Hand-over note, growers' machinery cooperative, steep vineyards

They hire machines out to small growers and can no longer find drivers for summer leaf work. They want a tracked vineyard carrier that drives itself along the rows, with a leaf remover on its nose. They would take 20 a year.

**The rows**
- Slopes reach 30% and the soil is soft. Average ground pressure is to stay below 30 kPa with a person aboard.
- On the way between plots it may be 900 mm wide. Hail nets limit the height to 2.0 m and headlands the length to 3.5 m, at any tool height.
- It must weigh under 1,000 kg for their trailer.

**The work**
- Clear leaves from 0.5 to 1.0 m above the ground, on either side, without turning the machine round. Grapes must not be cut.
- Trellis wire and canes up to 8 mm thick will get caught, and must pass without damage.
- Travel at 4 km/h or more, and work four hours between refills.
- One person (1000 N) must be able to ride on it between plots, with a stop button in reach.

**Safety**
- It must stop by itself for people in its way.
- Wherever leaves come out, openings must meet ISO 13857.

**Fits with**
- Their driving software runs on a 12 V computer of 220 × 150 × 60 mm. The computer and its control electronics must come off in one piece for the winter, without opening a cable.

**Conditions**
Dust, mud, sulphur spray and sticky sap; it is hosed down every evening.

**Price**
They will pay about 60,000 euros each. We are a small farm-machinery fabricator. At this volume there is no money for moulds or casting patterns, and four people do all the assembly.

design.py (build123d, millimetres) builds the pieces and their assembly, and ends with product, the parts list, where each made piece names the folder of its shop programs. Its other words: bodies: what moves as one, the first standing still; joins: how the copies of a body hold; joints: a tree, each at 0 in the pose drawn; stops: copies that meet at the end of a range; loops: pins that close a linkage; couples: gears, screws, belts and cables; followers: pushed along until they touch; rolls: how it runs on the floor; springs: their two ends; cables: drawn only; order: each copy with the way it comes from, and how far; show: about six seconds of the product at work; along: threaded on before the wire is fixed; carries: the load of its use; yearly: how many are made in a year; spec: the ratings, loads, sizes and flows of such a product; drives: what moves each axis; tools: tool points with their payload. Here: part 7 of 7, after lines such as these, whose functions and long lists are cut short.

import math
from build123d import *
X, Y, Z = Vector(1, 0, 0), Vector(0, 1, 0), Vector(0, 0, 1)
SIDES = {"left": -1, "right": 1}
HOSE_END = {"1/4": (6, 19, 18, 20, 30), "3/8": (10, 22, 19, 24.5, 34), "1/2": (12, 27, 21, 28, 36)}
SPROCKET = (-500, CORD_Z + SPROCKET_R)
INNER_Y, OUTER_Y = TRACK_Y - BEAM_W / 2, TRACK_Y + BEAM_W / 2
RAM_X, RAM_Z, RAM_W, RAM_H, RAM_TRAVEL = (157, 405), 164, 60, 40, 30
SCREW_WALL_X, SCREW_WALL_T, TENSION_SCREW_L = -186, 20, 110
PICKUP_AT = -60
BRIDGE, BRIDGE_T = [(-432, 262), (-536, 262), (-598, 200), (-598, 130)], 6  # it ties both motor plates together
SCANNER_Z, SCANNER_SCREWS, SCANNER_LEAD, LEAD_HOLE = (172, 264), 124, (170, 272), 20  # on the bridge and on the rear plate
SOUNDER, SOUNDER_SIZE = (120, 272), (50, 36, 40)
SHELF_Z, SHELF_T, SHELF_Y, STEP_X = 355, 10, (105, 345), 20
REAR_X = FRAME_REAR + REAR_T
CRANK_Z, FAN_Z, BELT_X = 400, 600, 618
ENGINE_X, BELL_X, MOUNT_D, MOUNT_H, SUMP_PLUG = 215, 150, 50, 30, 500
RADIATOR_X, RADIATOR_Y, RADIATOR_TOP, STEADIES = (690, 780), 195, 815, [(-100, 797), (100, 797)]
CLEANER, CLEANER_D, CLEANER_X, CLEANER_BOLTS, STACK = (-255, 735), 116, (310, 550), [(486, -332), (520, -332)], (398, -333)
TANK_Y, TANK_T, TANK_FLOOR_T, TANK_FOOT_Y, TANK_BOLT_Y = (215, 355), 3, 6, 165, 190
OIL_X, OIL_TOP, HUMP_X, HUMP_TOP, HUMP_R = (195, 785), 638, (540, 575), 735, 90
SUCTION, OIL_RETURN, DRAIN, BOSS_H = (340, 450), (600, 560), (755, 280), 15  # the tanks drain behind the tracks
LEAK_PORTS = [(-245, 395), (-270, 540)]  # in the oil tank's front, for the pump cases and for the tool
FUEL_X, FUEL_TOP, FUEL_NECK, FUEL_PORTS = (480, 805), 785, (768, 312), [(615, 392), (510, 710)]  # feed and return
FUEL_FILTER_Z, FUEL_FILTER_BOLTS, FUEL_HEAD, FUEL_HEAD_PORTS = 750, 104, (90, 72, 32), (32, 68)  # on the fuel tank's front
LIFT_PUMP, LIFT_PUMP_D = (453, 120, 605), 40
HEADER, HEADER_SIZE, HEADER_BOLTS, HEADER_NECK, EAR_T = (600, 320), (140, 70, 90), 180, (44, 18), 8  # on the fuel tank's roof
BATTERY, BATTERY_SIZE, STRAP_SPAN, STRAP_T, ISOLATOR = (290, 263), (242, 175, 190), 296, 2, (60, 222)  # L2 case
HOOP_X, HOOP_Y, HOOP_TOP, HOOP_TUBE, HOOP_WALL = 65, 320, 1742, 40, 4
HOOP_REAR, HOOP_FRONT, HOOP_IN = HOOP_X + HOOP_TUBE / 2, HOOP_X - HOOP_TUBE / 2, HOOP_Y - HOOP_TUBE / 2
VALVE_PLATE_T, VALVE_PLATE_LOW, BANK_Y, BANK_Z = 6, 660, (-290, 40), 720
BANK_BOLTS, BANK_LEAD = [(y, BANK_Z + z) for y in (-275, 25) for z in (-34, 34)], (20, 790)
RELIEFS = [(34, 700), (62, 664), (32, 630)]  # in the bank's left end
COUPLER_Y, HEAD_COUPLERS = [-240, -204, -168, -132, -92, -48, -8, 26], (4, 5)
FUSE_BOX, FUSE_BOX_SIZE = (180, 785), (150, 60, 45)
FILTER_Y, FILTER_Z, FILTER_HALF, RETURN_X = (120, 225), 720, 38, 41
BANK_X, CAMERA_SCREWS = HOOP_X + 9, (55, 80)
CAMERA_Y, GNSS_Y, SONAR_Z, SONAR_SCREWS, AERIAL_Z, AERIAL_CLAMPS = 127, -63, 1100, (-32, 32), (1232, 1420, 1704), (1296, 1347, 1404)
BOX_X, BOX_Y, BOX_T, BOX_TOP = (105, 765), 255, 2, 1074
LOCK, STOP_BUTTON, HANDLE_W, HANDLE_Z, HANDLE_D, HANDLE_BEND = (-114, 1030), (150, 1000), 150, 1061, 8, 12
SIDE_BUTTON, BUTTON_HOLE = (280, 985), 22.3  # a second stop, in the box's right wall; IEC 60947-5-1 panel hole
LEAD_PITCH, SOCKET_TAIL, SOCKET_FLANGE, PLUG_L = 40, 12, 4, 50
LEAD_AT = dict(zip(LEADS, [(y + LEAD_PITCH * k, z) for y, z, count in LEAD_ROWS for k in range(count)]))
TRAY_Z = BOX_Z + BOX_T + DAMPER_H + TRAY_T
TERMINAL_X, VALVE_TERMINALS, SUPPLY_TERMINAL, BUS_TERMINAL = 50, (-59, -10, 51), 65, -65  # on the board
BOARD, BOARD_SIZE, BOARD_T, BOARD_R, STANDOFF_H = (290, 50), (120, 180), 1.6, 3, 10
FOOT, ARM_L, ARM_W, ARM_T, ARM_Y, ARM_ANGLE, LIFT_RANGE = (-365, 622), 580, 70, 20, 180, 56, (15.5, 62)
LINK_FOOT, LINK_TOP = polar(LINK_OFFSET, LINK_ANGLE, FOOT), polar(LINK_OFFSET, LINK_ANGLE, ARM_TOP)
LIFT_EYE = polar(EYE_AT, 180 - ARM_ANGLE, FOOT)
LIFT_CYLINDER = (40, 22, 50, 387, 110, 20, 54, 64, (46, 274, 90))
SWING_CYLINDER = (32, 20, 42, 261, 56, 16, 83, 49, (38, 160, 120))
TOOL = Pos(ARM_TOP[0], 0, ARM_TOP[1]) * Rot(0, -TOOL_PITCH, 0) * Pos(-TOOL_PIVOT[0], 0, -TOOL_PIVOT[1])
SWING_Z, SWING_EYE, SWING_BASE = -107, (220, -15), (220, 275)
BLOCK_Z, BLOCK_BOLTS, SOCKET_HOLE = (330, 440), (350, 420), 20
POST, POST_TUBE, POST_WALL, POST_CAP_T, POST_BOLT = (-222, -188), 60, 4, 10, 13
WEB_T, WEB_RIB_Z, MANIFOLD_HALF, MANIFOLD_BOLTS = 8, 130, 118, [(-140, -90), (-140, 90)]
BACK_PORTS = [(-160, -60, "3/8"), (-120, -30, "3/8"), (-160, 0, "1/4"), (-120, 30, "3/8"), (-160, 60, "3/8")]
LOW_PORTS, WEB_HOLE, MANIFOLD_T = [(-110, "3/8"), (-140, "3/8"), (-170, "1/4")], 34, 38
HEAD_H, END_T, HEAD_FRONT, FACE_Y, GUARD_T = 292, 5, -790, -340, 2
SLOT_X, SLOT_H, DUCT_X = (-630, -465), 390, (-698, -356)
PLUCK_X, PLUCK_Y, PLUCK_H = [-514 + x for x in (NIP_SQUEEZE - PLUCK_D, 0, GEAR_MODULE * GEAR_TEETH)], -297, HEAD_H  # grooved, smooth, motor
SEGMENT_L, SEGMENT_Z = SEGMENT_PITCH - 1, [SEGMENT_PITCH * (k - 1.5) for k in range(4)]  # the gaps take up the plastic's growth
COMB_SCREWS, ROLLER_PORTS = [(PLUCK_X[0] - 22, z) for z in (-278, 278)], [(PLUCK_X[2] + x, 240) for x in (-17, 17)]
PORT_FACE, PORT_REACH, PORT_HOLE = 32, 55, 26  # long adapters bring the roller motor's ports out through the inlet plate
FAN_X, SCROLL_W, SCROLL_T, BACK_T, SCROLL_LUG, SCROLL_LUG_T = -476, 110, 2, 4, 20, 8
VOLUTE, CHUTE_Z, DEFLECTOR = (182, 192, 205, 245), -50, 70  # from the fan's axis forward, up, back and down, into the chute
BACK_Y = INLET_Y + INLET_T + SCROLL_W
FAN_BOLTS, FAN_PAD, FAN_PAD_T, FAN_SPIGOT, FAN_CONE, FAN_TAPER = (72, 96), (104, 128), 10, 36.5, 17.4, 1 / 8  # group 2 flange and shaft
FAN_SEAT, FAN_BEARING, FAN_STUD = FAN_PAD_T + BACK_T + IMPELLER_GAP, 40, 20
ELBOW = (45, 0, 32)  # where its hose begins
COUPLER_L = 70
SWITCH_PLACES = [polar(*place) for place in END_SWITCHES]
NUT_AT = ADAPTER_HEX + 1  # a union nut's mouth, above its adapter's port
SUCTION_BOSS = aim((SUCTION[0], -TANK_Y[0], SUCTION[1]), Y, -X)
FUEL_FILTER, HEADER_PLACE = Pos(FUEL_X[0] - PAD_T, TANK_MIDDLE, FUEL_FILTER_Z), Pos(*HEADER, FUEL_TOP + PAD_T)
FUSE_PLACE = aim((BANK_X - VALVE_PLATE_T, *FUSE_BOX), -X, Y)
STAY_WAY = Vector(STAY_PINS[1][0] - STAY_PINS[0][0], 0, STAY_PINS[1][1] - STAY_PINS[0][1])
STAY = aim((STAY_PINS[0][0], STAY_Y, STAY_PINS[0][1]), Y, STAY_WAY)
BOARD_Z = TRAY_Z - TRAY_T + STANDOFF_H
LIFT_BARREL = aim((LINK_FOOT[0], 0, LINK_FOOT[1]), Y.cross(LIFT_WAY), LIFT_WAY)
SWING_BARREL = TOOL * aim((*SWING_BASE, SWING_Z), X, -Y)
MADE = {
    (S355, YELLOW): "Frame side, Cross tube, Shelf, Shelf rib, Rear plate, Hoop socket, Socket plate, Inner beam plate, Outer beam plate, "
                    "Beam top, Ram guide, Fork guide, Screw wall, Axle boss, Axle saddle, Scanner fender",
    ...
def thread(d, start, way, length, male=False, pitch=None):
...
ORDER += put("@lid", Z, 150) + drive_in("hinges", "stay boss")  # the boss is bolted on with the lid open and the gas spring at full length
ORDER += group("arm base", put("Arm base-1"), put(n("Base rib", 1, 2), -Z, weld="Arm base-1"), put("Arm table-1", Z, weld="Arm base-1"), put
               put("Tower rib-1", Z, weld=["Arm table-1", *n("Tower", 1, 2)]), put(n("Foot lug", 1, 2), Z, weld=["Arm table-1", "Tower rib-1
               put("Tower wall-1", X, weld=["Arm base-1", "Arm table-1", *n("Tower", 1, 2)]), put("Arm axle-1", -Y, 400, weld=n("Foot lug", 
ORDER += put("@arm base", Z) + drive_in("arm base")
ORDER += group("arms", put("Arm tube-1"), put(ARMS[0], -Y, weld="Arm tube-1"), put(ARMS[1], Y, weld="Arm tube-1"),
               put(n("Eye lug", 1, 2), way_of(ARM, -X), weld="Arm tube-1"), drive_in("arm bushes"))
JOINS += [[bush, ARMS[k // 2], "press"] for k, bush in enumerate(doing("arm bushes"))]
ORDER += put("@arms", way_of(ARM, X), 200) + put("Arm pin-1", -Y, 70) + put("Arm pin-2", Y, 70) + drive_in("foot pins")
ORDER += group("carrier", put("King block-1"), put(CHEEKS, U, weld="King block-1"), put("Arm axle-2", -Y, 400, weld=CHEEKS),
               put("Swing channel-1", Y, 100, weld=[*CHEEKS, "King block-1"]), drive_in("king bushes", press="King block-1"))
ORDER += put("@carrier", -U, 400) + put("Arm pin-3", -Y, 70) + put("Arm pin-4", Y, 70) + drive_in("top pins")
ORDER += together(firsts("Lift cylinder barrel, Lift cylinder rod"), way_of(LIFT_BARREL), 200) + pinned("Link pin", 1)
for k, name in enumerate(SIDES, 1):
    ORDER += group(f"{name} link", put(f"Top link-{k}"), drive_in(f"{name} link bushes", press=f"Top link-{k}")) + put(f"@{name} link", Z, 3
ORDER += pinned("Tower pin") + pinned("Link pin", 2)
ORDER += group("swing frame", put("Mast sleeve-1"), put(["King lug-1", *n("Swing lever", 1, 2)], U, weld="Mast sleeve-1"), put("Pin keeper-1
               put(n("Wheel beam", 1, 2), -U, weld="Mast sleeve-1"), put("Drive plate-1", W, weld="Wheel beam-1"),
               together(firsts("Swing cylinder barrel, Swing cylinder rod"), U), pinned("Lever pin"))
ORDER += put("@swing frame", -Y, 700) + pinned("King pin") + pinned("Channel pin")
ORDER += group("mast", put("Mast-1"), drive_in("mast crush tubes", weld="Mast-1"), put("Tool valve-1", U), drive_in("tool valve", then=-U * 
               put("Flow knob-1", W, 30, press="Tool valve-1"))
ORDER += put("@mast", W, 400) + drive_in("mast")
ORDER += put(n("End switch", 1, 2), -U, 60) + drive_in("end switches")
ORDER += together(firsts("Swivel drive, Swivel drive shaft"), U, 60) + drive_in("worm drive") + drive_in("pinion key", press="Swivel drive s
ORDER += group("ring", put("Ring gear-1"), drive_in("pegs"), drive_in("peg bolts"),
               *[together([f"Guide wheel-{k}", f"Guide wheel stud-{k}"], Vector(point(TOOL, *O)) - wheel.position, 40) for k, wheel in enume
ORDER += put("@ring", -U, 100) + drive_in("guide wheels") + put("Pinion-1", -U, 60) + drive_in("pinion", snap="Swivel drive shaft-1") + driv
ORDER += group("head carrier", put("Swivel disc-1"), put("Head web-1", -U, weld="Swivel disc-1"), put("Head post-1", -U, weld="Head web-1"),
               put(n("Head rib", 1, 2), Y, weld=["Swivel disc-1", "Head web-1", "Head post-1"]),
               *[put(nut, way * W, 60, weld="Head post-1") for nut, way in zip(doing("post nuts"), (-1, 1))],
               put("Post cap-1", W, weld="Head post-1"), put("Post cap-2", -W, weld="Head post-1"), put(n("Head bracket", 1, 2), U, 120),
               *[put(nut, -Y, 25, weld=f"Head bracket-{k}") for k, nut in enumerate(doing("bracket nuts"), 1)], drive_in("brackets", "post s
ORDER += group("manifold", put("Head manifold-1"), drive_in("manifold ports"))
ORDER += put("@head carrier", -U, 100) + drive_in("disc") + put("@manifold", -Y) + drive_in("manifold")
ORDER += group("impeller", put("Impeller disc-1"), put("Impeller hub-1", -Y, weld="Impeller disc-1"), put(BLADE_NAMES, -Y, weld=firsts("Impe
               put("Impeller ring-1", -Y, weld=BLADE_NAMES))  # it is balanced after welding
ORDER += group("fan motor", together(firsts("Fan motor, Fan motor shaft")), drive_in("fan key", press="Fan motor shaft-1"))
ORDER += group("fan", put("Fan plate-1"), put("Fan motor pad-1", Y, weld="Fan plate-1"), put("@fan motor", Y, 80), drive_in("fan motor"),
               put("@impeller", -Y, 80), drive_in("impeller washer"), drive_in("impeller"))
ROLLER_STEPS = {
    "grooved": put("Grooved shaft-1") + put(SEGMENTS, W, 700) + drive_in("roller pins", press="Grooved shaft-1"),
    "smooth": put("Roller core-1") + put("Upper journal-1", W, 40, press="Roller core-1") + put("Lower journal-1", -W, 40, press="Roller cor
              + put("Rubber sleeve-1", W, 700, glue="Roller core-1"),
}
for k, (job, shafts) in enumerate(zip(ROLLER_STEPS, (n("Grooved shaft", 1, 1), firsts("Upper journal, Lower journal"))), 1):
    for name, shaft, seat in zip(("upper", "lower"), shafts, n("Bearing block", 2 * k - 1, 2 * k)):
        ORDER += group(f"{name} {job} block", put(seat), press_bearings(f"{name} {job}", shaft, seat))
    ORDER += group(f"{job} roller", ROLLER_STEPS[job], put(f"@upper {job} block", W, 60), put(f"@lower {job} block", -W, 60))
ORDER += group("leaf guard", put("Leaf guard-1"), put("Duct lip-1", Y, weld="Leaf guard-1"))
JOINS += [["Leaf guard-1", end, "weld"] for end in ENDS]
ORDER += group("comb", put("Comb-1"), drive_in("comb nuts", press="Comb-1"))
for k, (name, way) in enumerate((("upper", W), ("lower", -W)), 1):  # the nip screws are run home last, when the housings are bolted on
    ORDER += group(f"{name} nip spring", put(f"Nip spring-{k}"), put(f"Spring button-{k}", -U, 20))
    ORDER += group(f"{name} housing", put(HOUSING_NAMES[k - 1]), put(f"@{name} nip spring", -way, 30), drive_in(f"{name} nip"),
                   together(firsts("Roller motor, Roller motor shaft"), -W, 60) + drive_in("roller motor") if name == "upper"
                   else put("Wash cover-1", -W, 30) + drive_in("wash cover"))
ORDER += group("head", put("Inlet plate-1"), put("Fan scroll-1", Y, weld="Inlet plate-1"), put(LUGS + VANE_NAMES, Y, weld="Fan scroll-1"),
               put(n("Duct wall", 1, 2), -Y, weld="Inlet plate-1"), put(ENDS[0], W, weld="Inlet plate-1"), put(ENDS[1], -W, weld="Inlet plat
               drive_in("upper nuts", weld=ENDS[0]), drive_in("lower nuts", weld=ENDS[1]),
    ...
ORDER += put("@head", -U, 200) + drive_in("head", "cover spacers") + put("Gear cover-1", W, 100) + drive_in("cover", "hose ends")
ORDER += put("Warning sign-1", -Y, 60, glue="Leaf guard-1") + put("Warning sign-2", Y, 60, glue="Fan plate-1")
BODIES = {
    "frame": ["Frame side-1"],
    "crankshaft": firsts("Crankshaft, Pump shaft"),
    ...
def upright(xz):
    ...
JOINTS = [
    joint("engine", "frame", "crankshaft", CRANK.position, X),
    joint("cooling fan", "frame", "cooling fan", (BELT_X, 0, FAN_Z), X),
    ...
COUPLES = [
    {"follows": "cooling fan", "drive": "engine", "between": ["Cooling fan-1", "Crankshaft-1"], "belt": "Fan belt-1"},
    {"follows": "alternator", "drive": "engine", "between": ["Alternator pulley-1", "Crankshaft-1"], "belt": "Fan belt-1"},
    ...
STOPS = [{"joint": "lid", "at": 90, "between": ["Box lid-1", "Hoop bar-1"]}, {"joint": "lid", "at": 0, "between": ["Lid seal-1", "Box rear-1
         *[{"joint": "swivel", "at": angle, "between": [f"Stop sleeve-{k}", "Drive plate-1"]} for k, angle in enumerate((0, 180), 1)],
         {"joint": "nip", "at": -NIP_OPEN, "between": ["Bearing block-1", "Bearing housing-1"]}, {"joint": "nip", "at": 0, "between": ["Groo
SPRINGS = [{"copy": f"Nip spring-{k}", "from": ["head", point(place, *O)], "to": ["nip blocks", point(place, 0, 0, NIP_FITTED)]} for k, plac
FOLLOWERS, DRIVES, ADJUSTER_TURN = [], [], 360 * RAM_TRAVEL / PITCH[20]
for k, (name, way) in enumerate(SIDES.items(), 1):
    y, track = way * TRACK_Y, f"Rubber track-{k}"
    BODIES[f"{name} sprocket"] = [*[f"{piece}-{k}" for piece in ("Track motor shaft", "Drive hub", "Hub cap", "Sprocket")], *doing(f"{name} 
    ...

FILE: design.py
# The engine turns the pumps, and they drive the rest through oil.
DRIVES += [
    {"joint": "engine", "by": ["Engine-1", "Crankshaft-1"], "rated": 56, "peak": 60, "speed": 18000},
    # the cylinders pull at 150 and 180 bar and 92%, on their shortest levers of 107 and 71
    {"joint": "lift", "by": ["Lift cylinder barrel-1", "Lift cylinder rod-1"], "rated": 1300, "peak": 1560, "speed": 10, "brake": True},
    {"joint": "swing", "by": ["Swing cylinder barrel-1", "Swing cylinder rod-1"], "rated": 400, "peak": 510, "speed": 10, "brake": True},
    {"joint": "swivel", "by": ["Swivel drive-1", "Swivel drive shaft-1"], "rated": 300, "peak": 600, "speed": 30, "brake": True},  # 10 l/min, 60 bar at most
    # fan and rollers take 26 l/min in series: 87 + 46 bar, and 25 for valves, couplers and hoses; 193 bar with the rollers at their peak, 210 with the fan
    {"joint": "fan", "by": ["Fan motor-1", "Fan motor shaft-1"], "rated": 10, "peak": 16, "speed": 18000},
    {"joint": "rollers", "by": ["Roller motor-1", "Roller motor shaft-1"], "rated": 20, "peak": 35, "speed": 4800},  # 3 m/s at the nip
]

# Hoses and cables
# Adapters and crimped ends are drawn where ports stand close; elsewhere they, the plugs on bought units and the ties on the frame are left off

def cable(d, *legs, sweep=None, loose_from=None, finish="black rubber"):
    """It follows the lines between its corners, each given on a body, and begins to turn sweep before each corner; from the corner loose_from on it hangs free."""
    marks, sweep, through = [mark for leg in legs for mark in leg], sweep or 4 * d, []
    for k, ((here, start), (there, end)) in enumerate(zip(marks, marks[1:])):
        way, length = (end - start).normalized(), (end - start).length
        sweep = FREE if k == loose_from else sweep
        near, far = (0 if k == 0 else sweep), (length if k == len(marks) - 2 else length - sweep)
        if near + 1 < far or len(marks) == 2:
            spots = [(here, near), (there, far)]
        else:
            spots = [(here, 0)] if k == 0 else [(there, length)] if k == len(marks) - 2 else [(here, length / 2)]
        through += [[body, tuple(start + way * s), tuple(way)] for body, s in spots]
    return {"d": d, "finish": finish, "through": through}


def on(body, place, *points):
    return [(body, (place * Pos(p)).position) for p in points]


def fixed(*points):
    return on("frame", Pos(), *points)


def swung(*points):
    return on("swing frame", TOOL, *points)


def on_head(*points):
    return on("head", TOOL, *points)


def from_coupler(k, lead):
    return fixed((BANK_X - COUPLER_L, COUPLER_Y[k], BANK_Z), (-lead, COUPLER_Y[k], BANK_Z))


def to_port(body, place, cylinder, k, lead):
    x, top = cylinder[-1][k], cylinder[2] / 2 + 10
    return on(body, place, (x, 0, top + lead), (x, 0, top))


def arch(y, rise):
    return fixed((-150, y, 1230 + rise)) + on("carrier", Pos(), (-480, y, 1400 + rise))


def swing_bight(near, far, rise, k):
    """Over the arm and down to port k of the swing cylinder; it has the length for the lowest lift, and 0.1 m to spare."""
    return (fixed((-150, near, 1190 + rise), (-420, far, 1220 + rise)) + on("carrier", Pos(), (-470, far, 970))
            + to_port("swing barrel", SWING_BARREL, SWING_CYLINDER, k, 90))


def hose_start(size):
    """From a port's face to where the hose leaves its ferrule."""
    _, _, nut, _, ferrule = HOSE_END[size]
    return NUT_AT + nut + ferrule


def from_manifold(k, y, *onward):
    """From a port in the manifold's back, through the web as far as y."""
    x, z, size = BACK_PORTS[k]
    return on_head((x, MANIFOLD_BACK + hose_start(size), z), (x, y, z), *onward)


def swivel_loop(k):
    """The slack that lets the head turn over: 1.05 m in a spiral guard, of which the way round the ring's left rim and in front of the disc
    takes 0.8 m at 180 degrees."""
    y, step, (x, size), middle = -170 - 20 * k, 25 * k, LOW_PORTS[k], MANIFOLD_BACK - MANIFOLD_T / 2
    return (swung((130, y, 150), (180, y, -80), (300, y, -250 - step / 2))
            + on_head((40, y - 10, -355 - step), (x, middle, -300 - step / 2), (x, middle, -MANIFOLD_HALF - hose_start(size))))


def from_plug(name, x, *onward):
    """From a plug on the box forward to x."""
    return fixed((BOX_X[0] - SOCKET_FLANGE - 1 - PLUG_L, *LEAD_AT[name]), (x, *LEAD_AT[name]), *onward)


def from_socket(name, x, *onward):
    """From a socket's tail into the box, as far as x."""
    return fixed((BOX_X[0] + SOCKET_TAIL, *LEAD_AT[name]), (x, *LEAD_AT[name]), *onward)


def terminal(way, y):
    """A point before a keyed header at the board's front (-1) or rear edge (1), and the header's mouth."""
    x = BOARD[0] + way * BOARD_SIZE[0] / 2
    return (x + way * 25, BOARD[1] + y, BOARD_Z + 6), (x, BOARD[1] + y, BOARD_Z + 6)


FREE, MANIFOLD_BACK, VALVE_LOW, LEAD_Y = 400, POST[1] - WEB_T / 2, BLOCK_Z[0], {name: y for name, (y, _) in LEAD_AT.items()}
FUEL_IN, FUEL_OUT = [point(FUEL_FILTER, -x, -FUEL_HEAD[1] / 2, 0) for x in FUEL_HEAD_PORTS]
MAKE_UP, BLEED = point(HEADER_PLACE, 58, -HEADER_SIZE[1] / 2, 16), point(HEADER_PLACE, HEADER_SIZE[0] / 2, 0, 75)
FUSE_X, FUSE_LOW = 45, FUSE_BOX[1] - FUSE_BOX_SIZE[1] / 2
FAN_PORTS, ELBOW_END = BACK_Y + BACK_T + FAN_PAD_T + FAN_BEARING + 55, (SUCTION_BOSS * Pos(0, 0, BOSS_H) * Pos(ELBOW)).position
UNION_X, UNION_Y, PUMP_LOW, COMPUTER_X, POST_Z = OIL_X[0] - BOSS_H - 12, TANK_Y[0] - BOSS_H - 12, CRANK_Z - 70, 430, SHELF_Z + 185
HOSES = [
    # lift and swing cylinders
    cable(16, from_coupler(0, 150), on("arms", Pos(), (-400, -130, 730), (-520, -120, 950), (-430, -150, 1120)), to_port("lift barrel", LIFT_BARREL, LIFT_CYLINDER, 1, 200), sweep=FREE),
    cable(16, from_coupler(1, 130), fixed((-290, -130, 860), (-270, -90, 1020)), to_port("lift barrel", LIFT_BARREL, LIFT_CYLINDER, 0, 220), sweep=FREE),
    cable(14, from_coupler(6, 130), swing_bight(70, 100, 0, 1), sweep=FREE),
    cable(14, from_coupler(7, 110), swing_bight(150, 250, -10, 0), sweep=FREE),
    # the head's pressure line through the flow control, its return and its drain, and the flow control's own drain
    cable(18, from_coupler(5, 130), arch(-20, 0), swung((270, -10, 240), (135, -10, 250), (135, -10, VALVE_LOW)), sweep=FREE),
    cable(18, swung((180, -40, 355), (180, -120, 355)), swivel_loop(0), sweep=FREE),
    cable(18, from_coupler(4, 140), arch(-55, -20), swung((290, -130, 250)), swivel_loop(1), sweep=FREE),
    cable(14, from_coupler(3, 110), arch(-85, 10), swung((300, -160, 270)), swivel_loop(2), sweep=FREE),
    cable(12, from_coupler(2, 70), fixed((-90, -190, 1200), (-380, -190, 1250)), on("carrier", Pos(), (-660, -130, 1200)),
          swung((100, -95, 230), (100, -95, 385), (100, -40, 385)), sweep=FREE),
    # swivel motor, fan motor with its drain, and roller motor
    *[cable(12, swung((110, 30, z), (110, y, z), (73, y, 272))) for y, z in ((125, 350), (160, 380))],
    cable(16, from_manifold(0, FAN_PORTS, (FAN_X + 130, FAN_PORTS, 0), (FAN_X + 42, FAN_PORTS, 0)), sweep=90),
    cable(16, from_manifold(1, FAN_PORTS + 36, (FAN_X + 130, FAN_PORTS + 36, -100), (FAN_X - 130, FAN_PORTS, -130),
                            (FAN_X - 130, FAN_PORTS, 0), (FAN_X - 42, FAN_PORTS, 0)), sweep=90),
    cable(12, from_manifold(2, FAN_PORTS, (FAN_X + 110, FAN_PORTS, 100), (FAN_X, FAN_PORTS, 110), (FAN_X, FAN_PORTS, 50)), sweep=50),
    *[cable(16, from_manifold(k, y, (-290, y, z), (x, y, port), (x, PLUCK_Y + PORT_FACE + PORT_REACH + hose_start("3/8"), port)), sweep=60)
      for (x, port), k, y, z in zip(ROLLER_PORTS, (3, 4), (-35, -68), (70, 95))],
    # two closed circuits from the pumps to the track motors, and the brakes' release lines
    *[cable(19, fixed((x, way * 18, PUMP_LOW), (x, way * 18, z), (-220, way * y, z), (-400, way * y, z), (SPROCKET[0] + 41, way * y, SPROCKET[1] + 41)), sweep=60)
      for way, ports in ((-1, (-100, -40)), (1, (30, 90))) for x, y, z in zip(ports, (60, 95), (270, 244))],
    *[cable(10, fixed((-70, way * 38, 350), (-70, way * 130, 350), (-120, way * 130, 300), (-400, way * 130, 250), (SPROCKET[0] + 48, way * 130, SPROCKET[1] + 33))) for way in (-1, 1)],
    # tank, gear pump, valve bank; from the return filter, which is coupled to the bank, to the cooler and the tank
    cable(34, fixed(ELBOW_END, ELBOW_END - X * 100, (120, -122, 432), (-40, -84, CRANK_Z), (BELL_X - 313, -84, CRANK_Z)), sweep=FREE),
    cable(16, fixed((-185, 42, CRANK_Z), (-185, 100, CRANK_Z), (112, 90, CRANK_Z), (112, 70, 530), (112, 15, 590), (112, 15, BANK_Z - 45)), sweep=55),
    cable(19, fixed((BANK_X + 80, FILTER_Y[0], FILTER_Z), (300, FILTER_Y[0], FILTER_Z), (560, 125, 785), (RADIATOR_X[0], 125, 785))),
    cable(19, fixed((RADIATOR_X[0], -126, 430), (OIL_RETURN[0], -126, 430), (OIL_RETURN[0], -126, OIL_RETURN[1]), (OIL_RETURN[0], -UNION_Y, OIL_RETURN[1])), sweep=62),
    # drains, which pass neither filter nor cooler: track motors to the pump cases, these to the tank, and the tool's from the bank's gallery to the tank
    *[cable(8, fixed((SPROCKET[0] + 20, way * 42, SPROCKET[1] + 54), (-440, way * 42, 338), (-250, way * 18, 338), (-130, way * 18, 338)), sweep=50) for way in (-1, 1)],
    cable(16, fixed((110, -38, 450), (112, -135, 480), (112, *LEAK_PORTS[0]), (UNION_X, *LEAK_PORTS[0])), sweep=52),
    cable(12, fixed((120, LEAK_PORTS[1][0], RELIEFS[-1][1] - 20), (120, *LEAK_PORTS[1]), (UNION_X, *LEAK_PORTS[1]))),
    # the charge filter
    *[cable(12, fixed((x, 38, 440), (x, 125, 440), (x, 125, z), (run, y, z), (run, y, FILTER_Z), (BANK_X + 80, y, FILTER_Z)), sweep=42)
      for x, z, run, y in ((35, 575, 200, FILTER_Y[1] + 18), (85, 555, 225, FILTER_Y[1] - 18))],
    # fuel through the filter to the lift pump, and its return; air; coolant, with the header tank's bleed, and its make-up to a tee in the lower hose
    cable(9, fixed((FUEL_PORTS[0][0], UNION_Y, FUEL_PORTS[0][1]), (FUEL_PORTS[0][0], 155, FUEL_PORTS[0][1]),
                   (560, 152, 440), (FUEL_IN[0], 195, 450), (FUEL_IN[0], 195, FUEL_FILTER_Z), FUEL_IN), sweep=30),
    cable(9, fixed(FUEL_OUT, (FUEL_OUT[0], 170, FUEL_FILTER_Z), (FUEL_OUT[0], 170, 670), (*LIFT_PUMP[:2], 670), Vector(LIFT_PUMP) + Z * LIFT_PUMP_D / 2), sweep=30),
    cable(9, fixed((400, 120, 630), (400, 120, 690), (FUEL_PORTS[1][0], 120, FUEL_PORTS[1][1]), (FUEL_PORTS[1][0], UNION_Y, FUEL_PORTS[1][1])), sweep=30),
    cable(45, fixed((465, -200, 716), (465, -125, 690))),
    cable(24, fixed((572, -76, 715), (572, -76, 795), (RADIATOR_X[0], -100, 795)), sweep=80),
    cable(19, fixed((RADIATOR_X[0], 170, 470), (560, 170, 470), (560, 100, 470)), sweep=64),
    cable(8, fixed((716, RADIATOR_Y, 803), (716, HEADER[1], 803), (716, *BLEED[1:]), BLEED), sweep=30),
    cable(14, fixed(MAKE_UP, (MAKE_UP[0], 192, MAKE_UP[2]), (665, 192, 560), (665, 172, 479)), sweep=50),
]
RED = "red plastic"
RETURN_Y, EARTH_BOLT = 228, (BATTERY[0] + STRAP_SPAN / 2, BATTERY[1], SHELF_Z + 12)  # the frame is earthed at the battery strap's rear bolt
WIRES = [
    # battery, isolator and starter; the minus post to engine, fuse box and frame; alternator, and the fuse box's supply
    cable(10, fixed((186, BATTERY[1] - 60, POST_Z), (135, 195, POST_Z), (135, 210, 410), (80, 210, 410)), finish=RED),
    cable(10, fixed((60, 198, 385), (60, 150, 385), (122, 150, 385), (122, 145, 495), (250, 145, 495)), finish=RED),
    cable(10, fixed((385, BATTERY[1] - 69, POST_Z), (385, 100, POST_Z))),
    cable(8, fixed((376, BATTERY[1] - 60, POST_Z), (330, BATTERY[1] - 60, POST_Z), (290, RETURN_Y, POST_Z), (110, RETURN_Y, POST_Z), (FUSE_X, 215, 560), (FUSE_X, 215, FUSE_LOW))),
    cable(8, fixed((392, BATTERY[1] - 54, POST_Z), (*EARTH_BOLT[:2], POST_Z), EARTH_BOLT)),
    cable(7, fixed((490, 160, 590), (455, 160, 590), (455, 145, 485), (420, 145, 485)), finish=RED),
    cable(8, fixed((40, 222, 410), (5, 240, 410), (30, 270, 560), (FUSE_X, 275, 690), (FUSE_X, 235, 720), (FUSE_X, 235, FUSE_LOW))),
    # from the fuse box to the pumps' coils, the speed pickups and the engine
    *[cable(6, fixed((FUSE_X - 12, y, FUSE_LOW), (FUSE_X - 12, y, z), (turn, way * 60, z - 70), *[(x, way * 60, 535)] * (x != turn), (x, way * 60, 499)))
      for y, z, way, turn, x in ((115, 700, -1, 60, 60), (127, 660, -1, 10, -70), (139, 640, 1, 60, 60), (151, 610, 1, 10, -70))],
    *[cable(5, fixed((FUSE_X - 12, y, FUSE_LOW), (FUSE_X - 12, y, 715), (-25, y, 670), (-25, way * 95, 570), (-25, way * 95, 470), (-330, way * 145, 470),
                     (SPROCKET[0], way * (INNER_Y + PICKUP_AT), 330), (SPROCKET[0], way * (INNER_Y + PICKUP_AT), SPROCKET[1] + 90)), sweep=30) for y, way in ((163, -1), (175, 1))],
    cable(8, fixed((FUSE_X, 190, FUSE_LOW), (FUSE_X, 172, 620), (170, 172, 620), (240, 170, 580), (340, 166, 580))),
    # the air cleaner's clogging switch, from the engine's loom on the rocker cover, wide of the exhaust manifold and over the oil tank
    cable(6, fixed((296, -60, 740), (296, -250, 740), (296, -250, 642), (350, -265, 642), (410, -255, 642), (450, -255, 642), (450, -255, CLEANER[1] - CLEANER_D / 2)), sweep=22),
    # from the plugs on the box
    cable(6, from_plug("aerial", 20, (20, -285, 1000), (20, -285, 1170), (24, -HOOP_Y, 1200), (24, -HOOP_Y, AERIAL_Z[0])), sweep=20),
    *[cable(6, from_plug(f"{name} sonar", 20, (20, LEAD_Y[f"{name} sonar"], 990), (32, way * 270, SONAR_Z), (32, way * (HOOP_Y - 14), SONAR_Z)), sweep=20) for name, way in SIDES.items()],
    cable(6, from_plug("GNSS", 20, (20, LEAD_Y["GNSS"], 965), (92, -200, 965), (92, -HOOP_Y, 965), (HOOP_REAR + 5, -HOOP_Y, 1050), (HOOP_REAR + 5, -HOOP_Y, HOOP_TOP - 30),
                       (HOOP_REAR + 5, 25 - HOOP_Y, HOOP_TOP + 5), (HOOP_X, 65 - HOOP_Y, HOOP_TOP + 4), (HOOP_X, GNSS_Y - 19, HOOP_TOP + 4)), sweep=20),
    cable(6, from_plug("camera", 20, (20, LEAD_Y["camera"], 965), (92, 240, 965), (92, HOOP_Y, 965), (HOOP_REAR + 5, HOOP_Y, 1050), (HOOP_REAR + 5, HOOP_Y, 1582),
                       (HOOP_REAR + 5, HOOP_IN - 7, 1615), (HOOP_X - 4, HOOP_IN - 10, 1651), (HOOP_X - 4, CAMERA_Y + 46, 1651)), sweep=20),
    cable(6, from_plug("lift sensor", -10, (-150, -40, 1010)), to_port("lift barrel", LIFT_BARREL, LIFT_CYLINDER, 2, 230), sweep=FREE),
    cable(6, from_plug("swing sensor", -30, (-50, -50, 1130)), swing_bight(60, 145, 120, 2), sweep=FREE),
    cable(6, from_plug("tool valve", -60), arch(5, 25), swung((290, 10, 330), (225, 0, 430), (215, -12, 585), (130, -12, 585), (130, -12, BLOCK_Z[1] + 52)), sweep=FREE),
    cable(9, from_plug("valve bank", 10, (10, *BANK_LEAD), (BANK_X, *BANK_LEAD))),
    cable(6, from_plug("scanner", -10, (-10, 70, 530), (-120, 80, 485), (-300, 80, 440), (-470, 0, 320), (-470, 0, SCANNER_LEAD[0]), (BRIDGE[-1][0], 0, SCANNER_LEAD[0]))),
    *[cable(6, from_plug(name, -30, (-30, LEAD_Y[name], 860), (-30, y - 80, 770), (-32, y - 70, 620), (-32, y - 70, 570), (8, y - 50, 510), (8, y, 470), (8, y, 230), (690, y, 230), (740, *end), (REAR_X, *end)))
      for name, y, end in (("sounder", 152, SOUNDER), ("rear scanner", 142, (0, SCANNER_LEAD[1])))],
    *[cable(9, from_plug(name, -15, (-15, y, FUSE_BOX[1]), (FUSE_PLACE.position.X - FUSE_BOX_SIZE[2], y, FUSE_BOX[1]))) for name, y in (("fuse box", 120), ("supply", 150))],
    # from their sockets to the radio, the computer, the board, the relays and the converter
    cable(5, from_socket("aerial", 160, (220, -140, 905), (260, -140, 905))),
    *[cable(5, from_socket(name, 150, (200, LEAD_Y[name], z), (370, y, z), (400, y, 935), (COMPUTER_X, y, 935))) for name, y, z in (
        ("left sonar", -145, 935), ("GNSS", -120, 935), ("lift sensor", -95, 935), ("swing sensor", -70, 935), ("camera", -50, 972), ("right sonar", -32, 960),
        ("sounder", -15, 985))],
    *[cable(6, from_socket(name, 150, *terminal(-1, y))) for name, y in zip(("tool valve", "valve bank", "fuse box"), VALVE_TERMINALS)],
    *[cable(5, from_socket(name, 150, (200, 70, z), (360, y, 945), (400, y, 945))) for name, y, z in (("scanner", 100, 940), ("rear scanner", 124, 1005))],
    cable(7, from_socket("supply", 200, (350, 172, 922), (400, 172, 922)), finish=RED),
    cable(7, from_socket("supply", 350, (390, 142, 915), (545, 142, 915)), finish=RED),
    # on the tray: safety relay to scanner relay to board; converter to both relays and the computer; inertial unit, radio, CAN, reset, and the stop channels
    cable(5, fixed((450, 149.5, 945), (450, 134.5, 945)), finish=RED),
    cable(5, fixed(terminal(1, SUPPLY_TERMINAL)[1], (400, BOARD[1] + SUPPLY_TERMINAL, BOARD_Z + 6)), finish=RED),
    cable(4, fixed((545, 112, 915), (500, 112, 915)), finish=RED),
    cable(4, fixed((565, 150, 915), (565, 168, 915), (500, 168, 915)), finish=RED),
    cable(5, fixed((600, 70, 910), (600, -5, 910)), finish=RED),
    cable(4, fixed((460, 25, 902), (460, -5, 902))),
    cable(4, fixed((360, -130, 905), (COMPUTER_X, -130, 905))),
    cable(4, fixed(terminal(1, BUS_TERMINAL)[1], (COMPUTER_X, BOARD[1] + BUS_TERMINAL, BOARD_Z + 6))),
    cable(4, fixed((480, 89.5, 935), (480, -5, 935))),
    cable(4, fixed((360, -98, 914), (380, -98, 914), (380, 158, 932), (400, 158, 932))),
    cable(5, fixed((BOX_X[1] - 47, *STOP_BUTTON), (695, *STOP_BUTTON), (685, 165, TRAY_Z + 3), (590, 165, TRAY_Z + 3), (530, 185, 900), (500, 185, 900))),
    cable(5, fixed((SIDE_BUTTON[0], BOX_Y - 47, SIDE_BUTTON[1]), (SIDE_BUTTON[0], 185, SIDE_BUTTON[1]), (370, 185, 950), (400, 185, 950))),
    # the swivel's end switches
    *[cable(5, swung((52, y, z), (x, y, z), (x + 20, 70, 280), (x + 20, 18, 290), (x + 20, 18, VALVE_LOW))) for (y, z), x in zip(SWITCH_PLACES, (132, 115))],
]

PIECES = {name: {"folder": name.lower().replace(" ", "_"), "material": material, "finish": finish}
          for (material, finish), names in MADE.items() for name in names.split(", ")}
PIECES["Screw wall"]["threads"] = [thread(20, (0, RAM_Z, 0), Z, SCREW_WALL_T)]

product = {
    "name": "Autonomous tracked vineyard carrier with leaf remover",
    "yearly": 20,
    "pieces": {**PIECES, **BOUGHT},
    "bodies": BODIES,

    "joins": JOINS,
    "joints": JOINTS,
    "stops": STOPS,
    "loops": [
        {"between": ["top links", "carrier"], "at": upright(LINK_TOP), "axis": tuple(Y)},
        {"between": ["lift rod", "arms"], "at": upright(LIFT_EYE), "axis": tuple(Y)},
        {"between": ["stay rod", "frame"], "at": tuple(STAY.position + STAY_WAY), "axis": tuple(Y)},
        {"between": ["swing rod", "swing frame"], "at": point(TOOL, *SWING_EYE, SWING_Z), "axis": tuple(W)},
    ],
    "couples": COUPLES,
    "followers": FOLLOWERS,
    "springs": SPRINGS,
    "drives": DRIVES,
    "tools": [{"on": "Leaf guard-1", "at": point(TOOL, sum(SLOT_X) / 2, FACE_Y, 0), "payload_kg": 10}],
    "rolls": {"along": [-1, 0, 0], "wheels": [["left track", "Sprocket-1"], ["right track", "Sprocket-2"]]},  # it rolls on the tracks that these drive
    "carries": [{"on": ["Platform tread-1"], "newtons": 1000}],
    # Rails: 12 V from the 60 Ah battery and the 40 A alternator, through the isolator (40 A) to the fuse box; from there, each on its own cores:
    # 15 A to the converter, whose 8 A stay steady while cranking: computer, radio, camera, both scanners, the coils and logic of both relays,
    #   sounder, ultrasonic and stroke sensors and inertial unit, 6 A in all.
    # 10 A through the 16 A contacts of the safety relay and of the scanner relay to the valve driver board, so that the fuse blows before they weld.
    # Each valve coil pulls in with 1.5 A from a low-side switch of that board, which then holds the on-off ones at 60%: 7.5 A at most in all.
    # Every return core ends on the fuse box's earth bar. That (10 mm2), the engine (25 mm2) and the frame each have a lead to the battery's minus post.
    # track motors: four pump coils and the brake release, by the cable to the fuse box; their speed pickups return the same way.
    # engine: the key in the fuse box works the starter, which has its own 25 mm2 lead behind the isolator. The fuel solenoid must be fed to run,
    #   and its relay takes its supply from the safety relay, through the key. The board works the throttle actuator, and reads the alternator's
    #   speed output and the oil pressure, heat and clogging switches; when the speed droops, it takes back the pumps' stroke. The belt drives fan and alternator.
    # lift and swing cylinders, fan and roller motors: five coils and the unloader in the valve bank, by its own cable; each cylinder's
    #   stroke sensor has its own cable to the computer.
    # swivel motor: two coils in the tool valve, by the cable over the arm, which also brings the two end switches back.
    # Both stop buttons and the radio's stop open both channels of the safety relay: the engine stops, the coils drop, the pumps centre
    #   and the brakes close.
    # Either scanner opens both channels of the scanner relay: the coils drop and the brakes close, but the engine idles on. The computer resets
    #   that relay when the fields have been free for 3 s, and sounds the sounder before each start and while it reverses or turns.
    # In the row the fields are as wide as the machine and end 0.9 m beyond head and platform, and the 4 m warning fields only slow it; before a turn
    #   both open to 4 m, and meet round each flank. What is gone within 0.1 s, like a falling leaf, is filtered out,
    #   and so is what is thin; tests with a small child's leg set that limit, below 70 mm.
    #   Below 14 degrees of lift the head would dip into the front scanner's plane, but the lift cylinder's stroke ends at 15.5.
    "cables": HOSES + WIRES,
    "order": ORDER,
    "show": [
        {"move": {"lift": -35, "engine": 720, "fan": 720, "rollers": 360}, "seconds": 1.5},
        {"move": {"roll": 600, "swing": 15, "engine": 1440, "fan": 1440, "rollers": 900}, "seconds": 1.5},
        {"move": {"lift": 0, "swing": 0, "swivel": 180, "engine": 2160}, "seconds": 2},
        {"move": {"roll": 1100, "lift": -30, "swing": -15, "engine": 2880, "fan": 2160, "rollers": 1440}, "seconds": 1.5},
    ],
    "spec": {
        "grams": 850000,
        "size": [None, None, HOOP_TOP],
        "volts": 12,
        "work": [{"drive": "lift rod", "by": "fluid", "out": "lift", "travel": LIFT_RANGE[1] - LIFT_RANGE[0], "rated": 12000}],
        "flows": [{"of": "air", "in": point(TOOL, sum(PLUCK_X[:2]) / 2, PLUCK_Y - 15, SEGMENT_Z[2]), "bore": 8,  # through a groove in the nip
                   "out": point(TOOL, HEAD_FRONT + 10, BACK_Y - SCROLL_W / 2, (CHUTE_Z - VOLUTE[3]) / 2)}],
    },
}
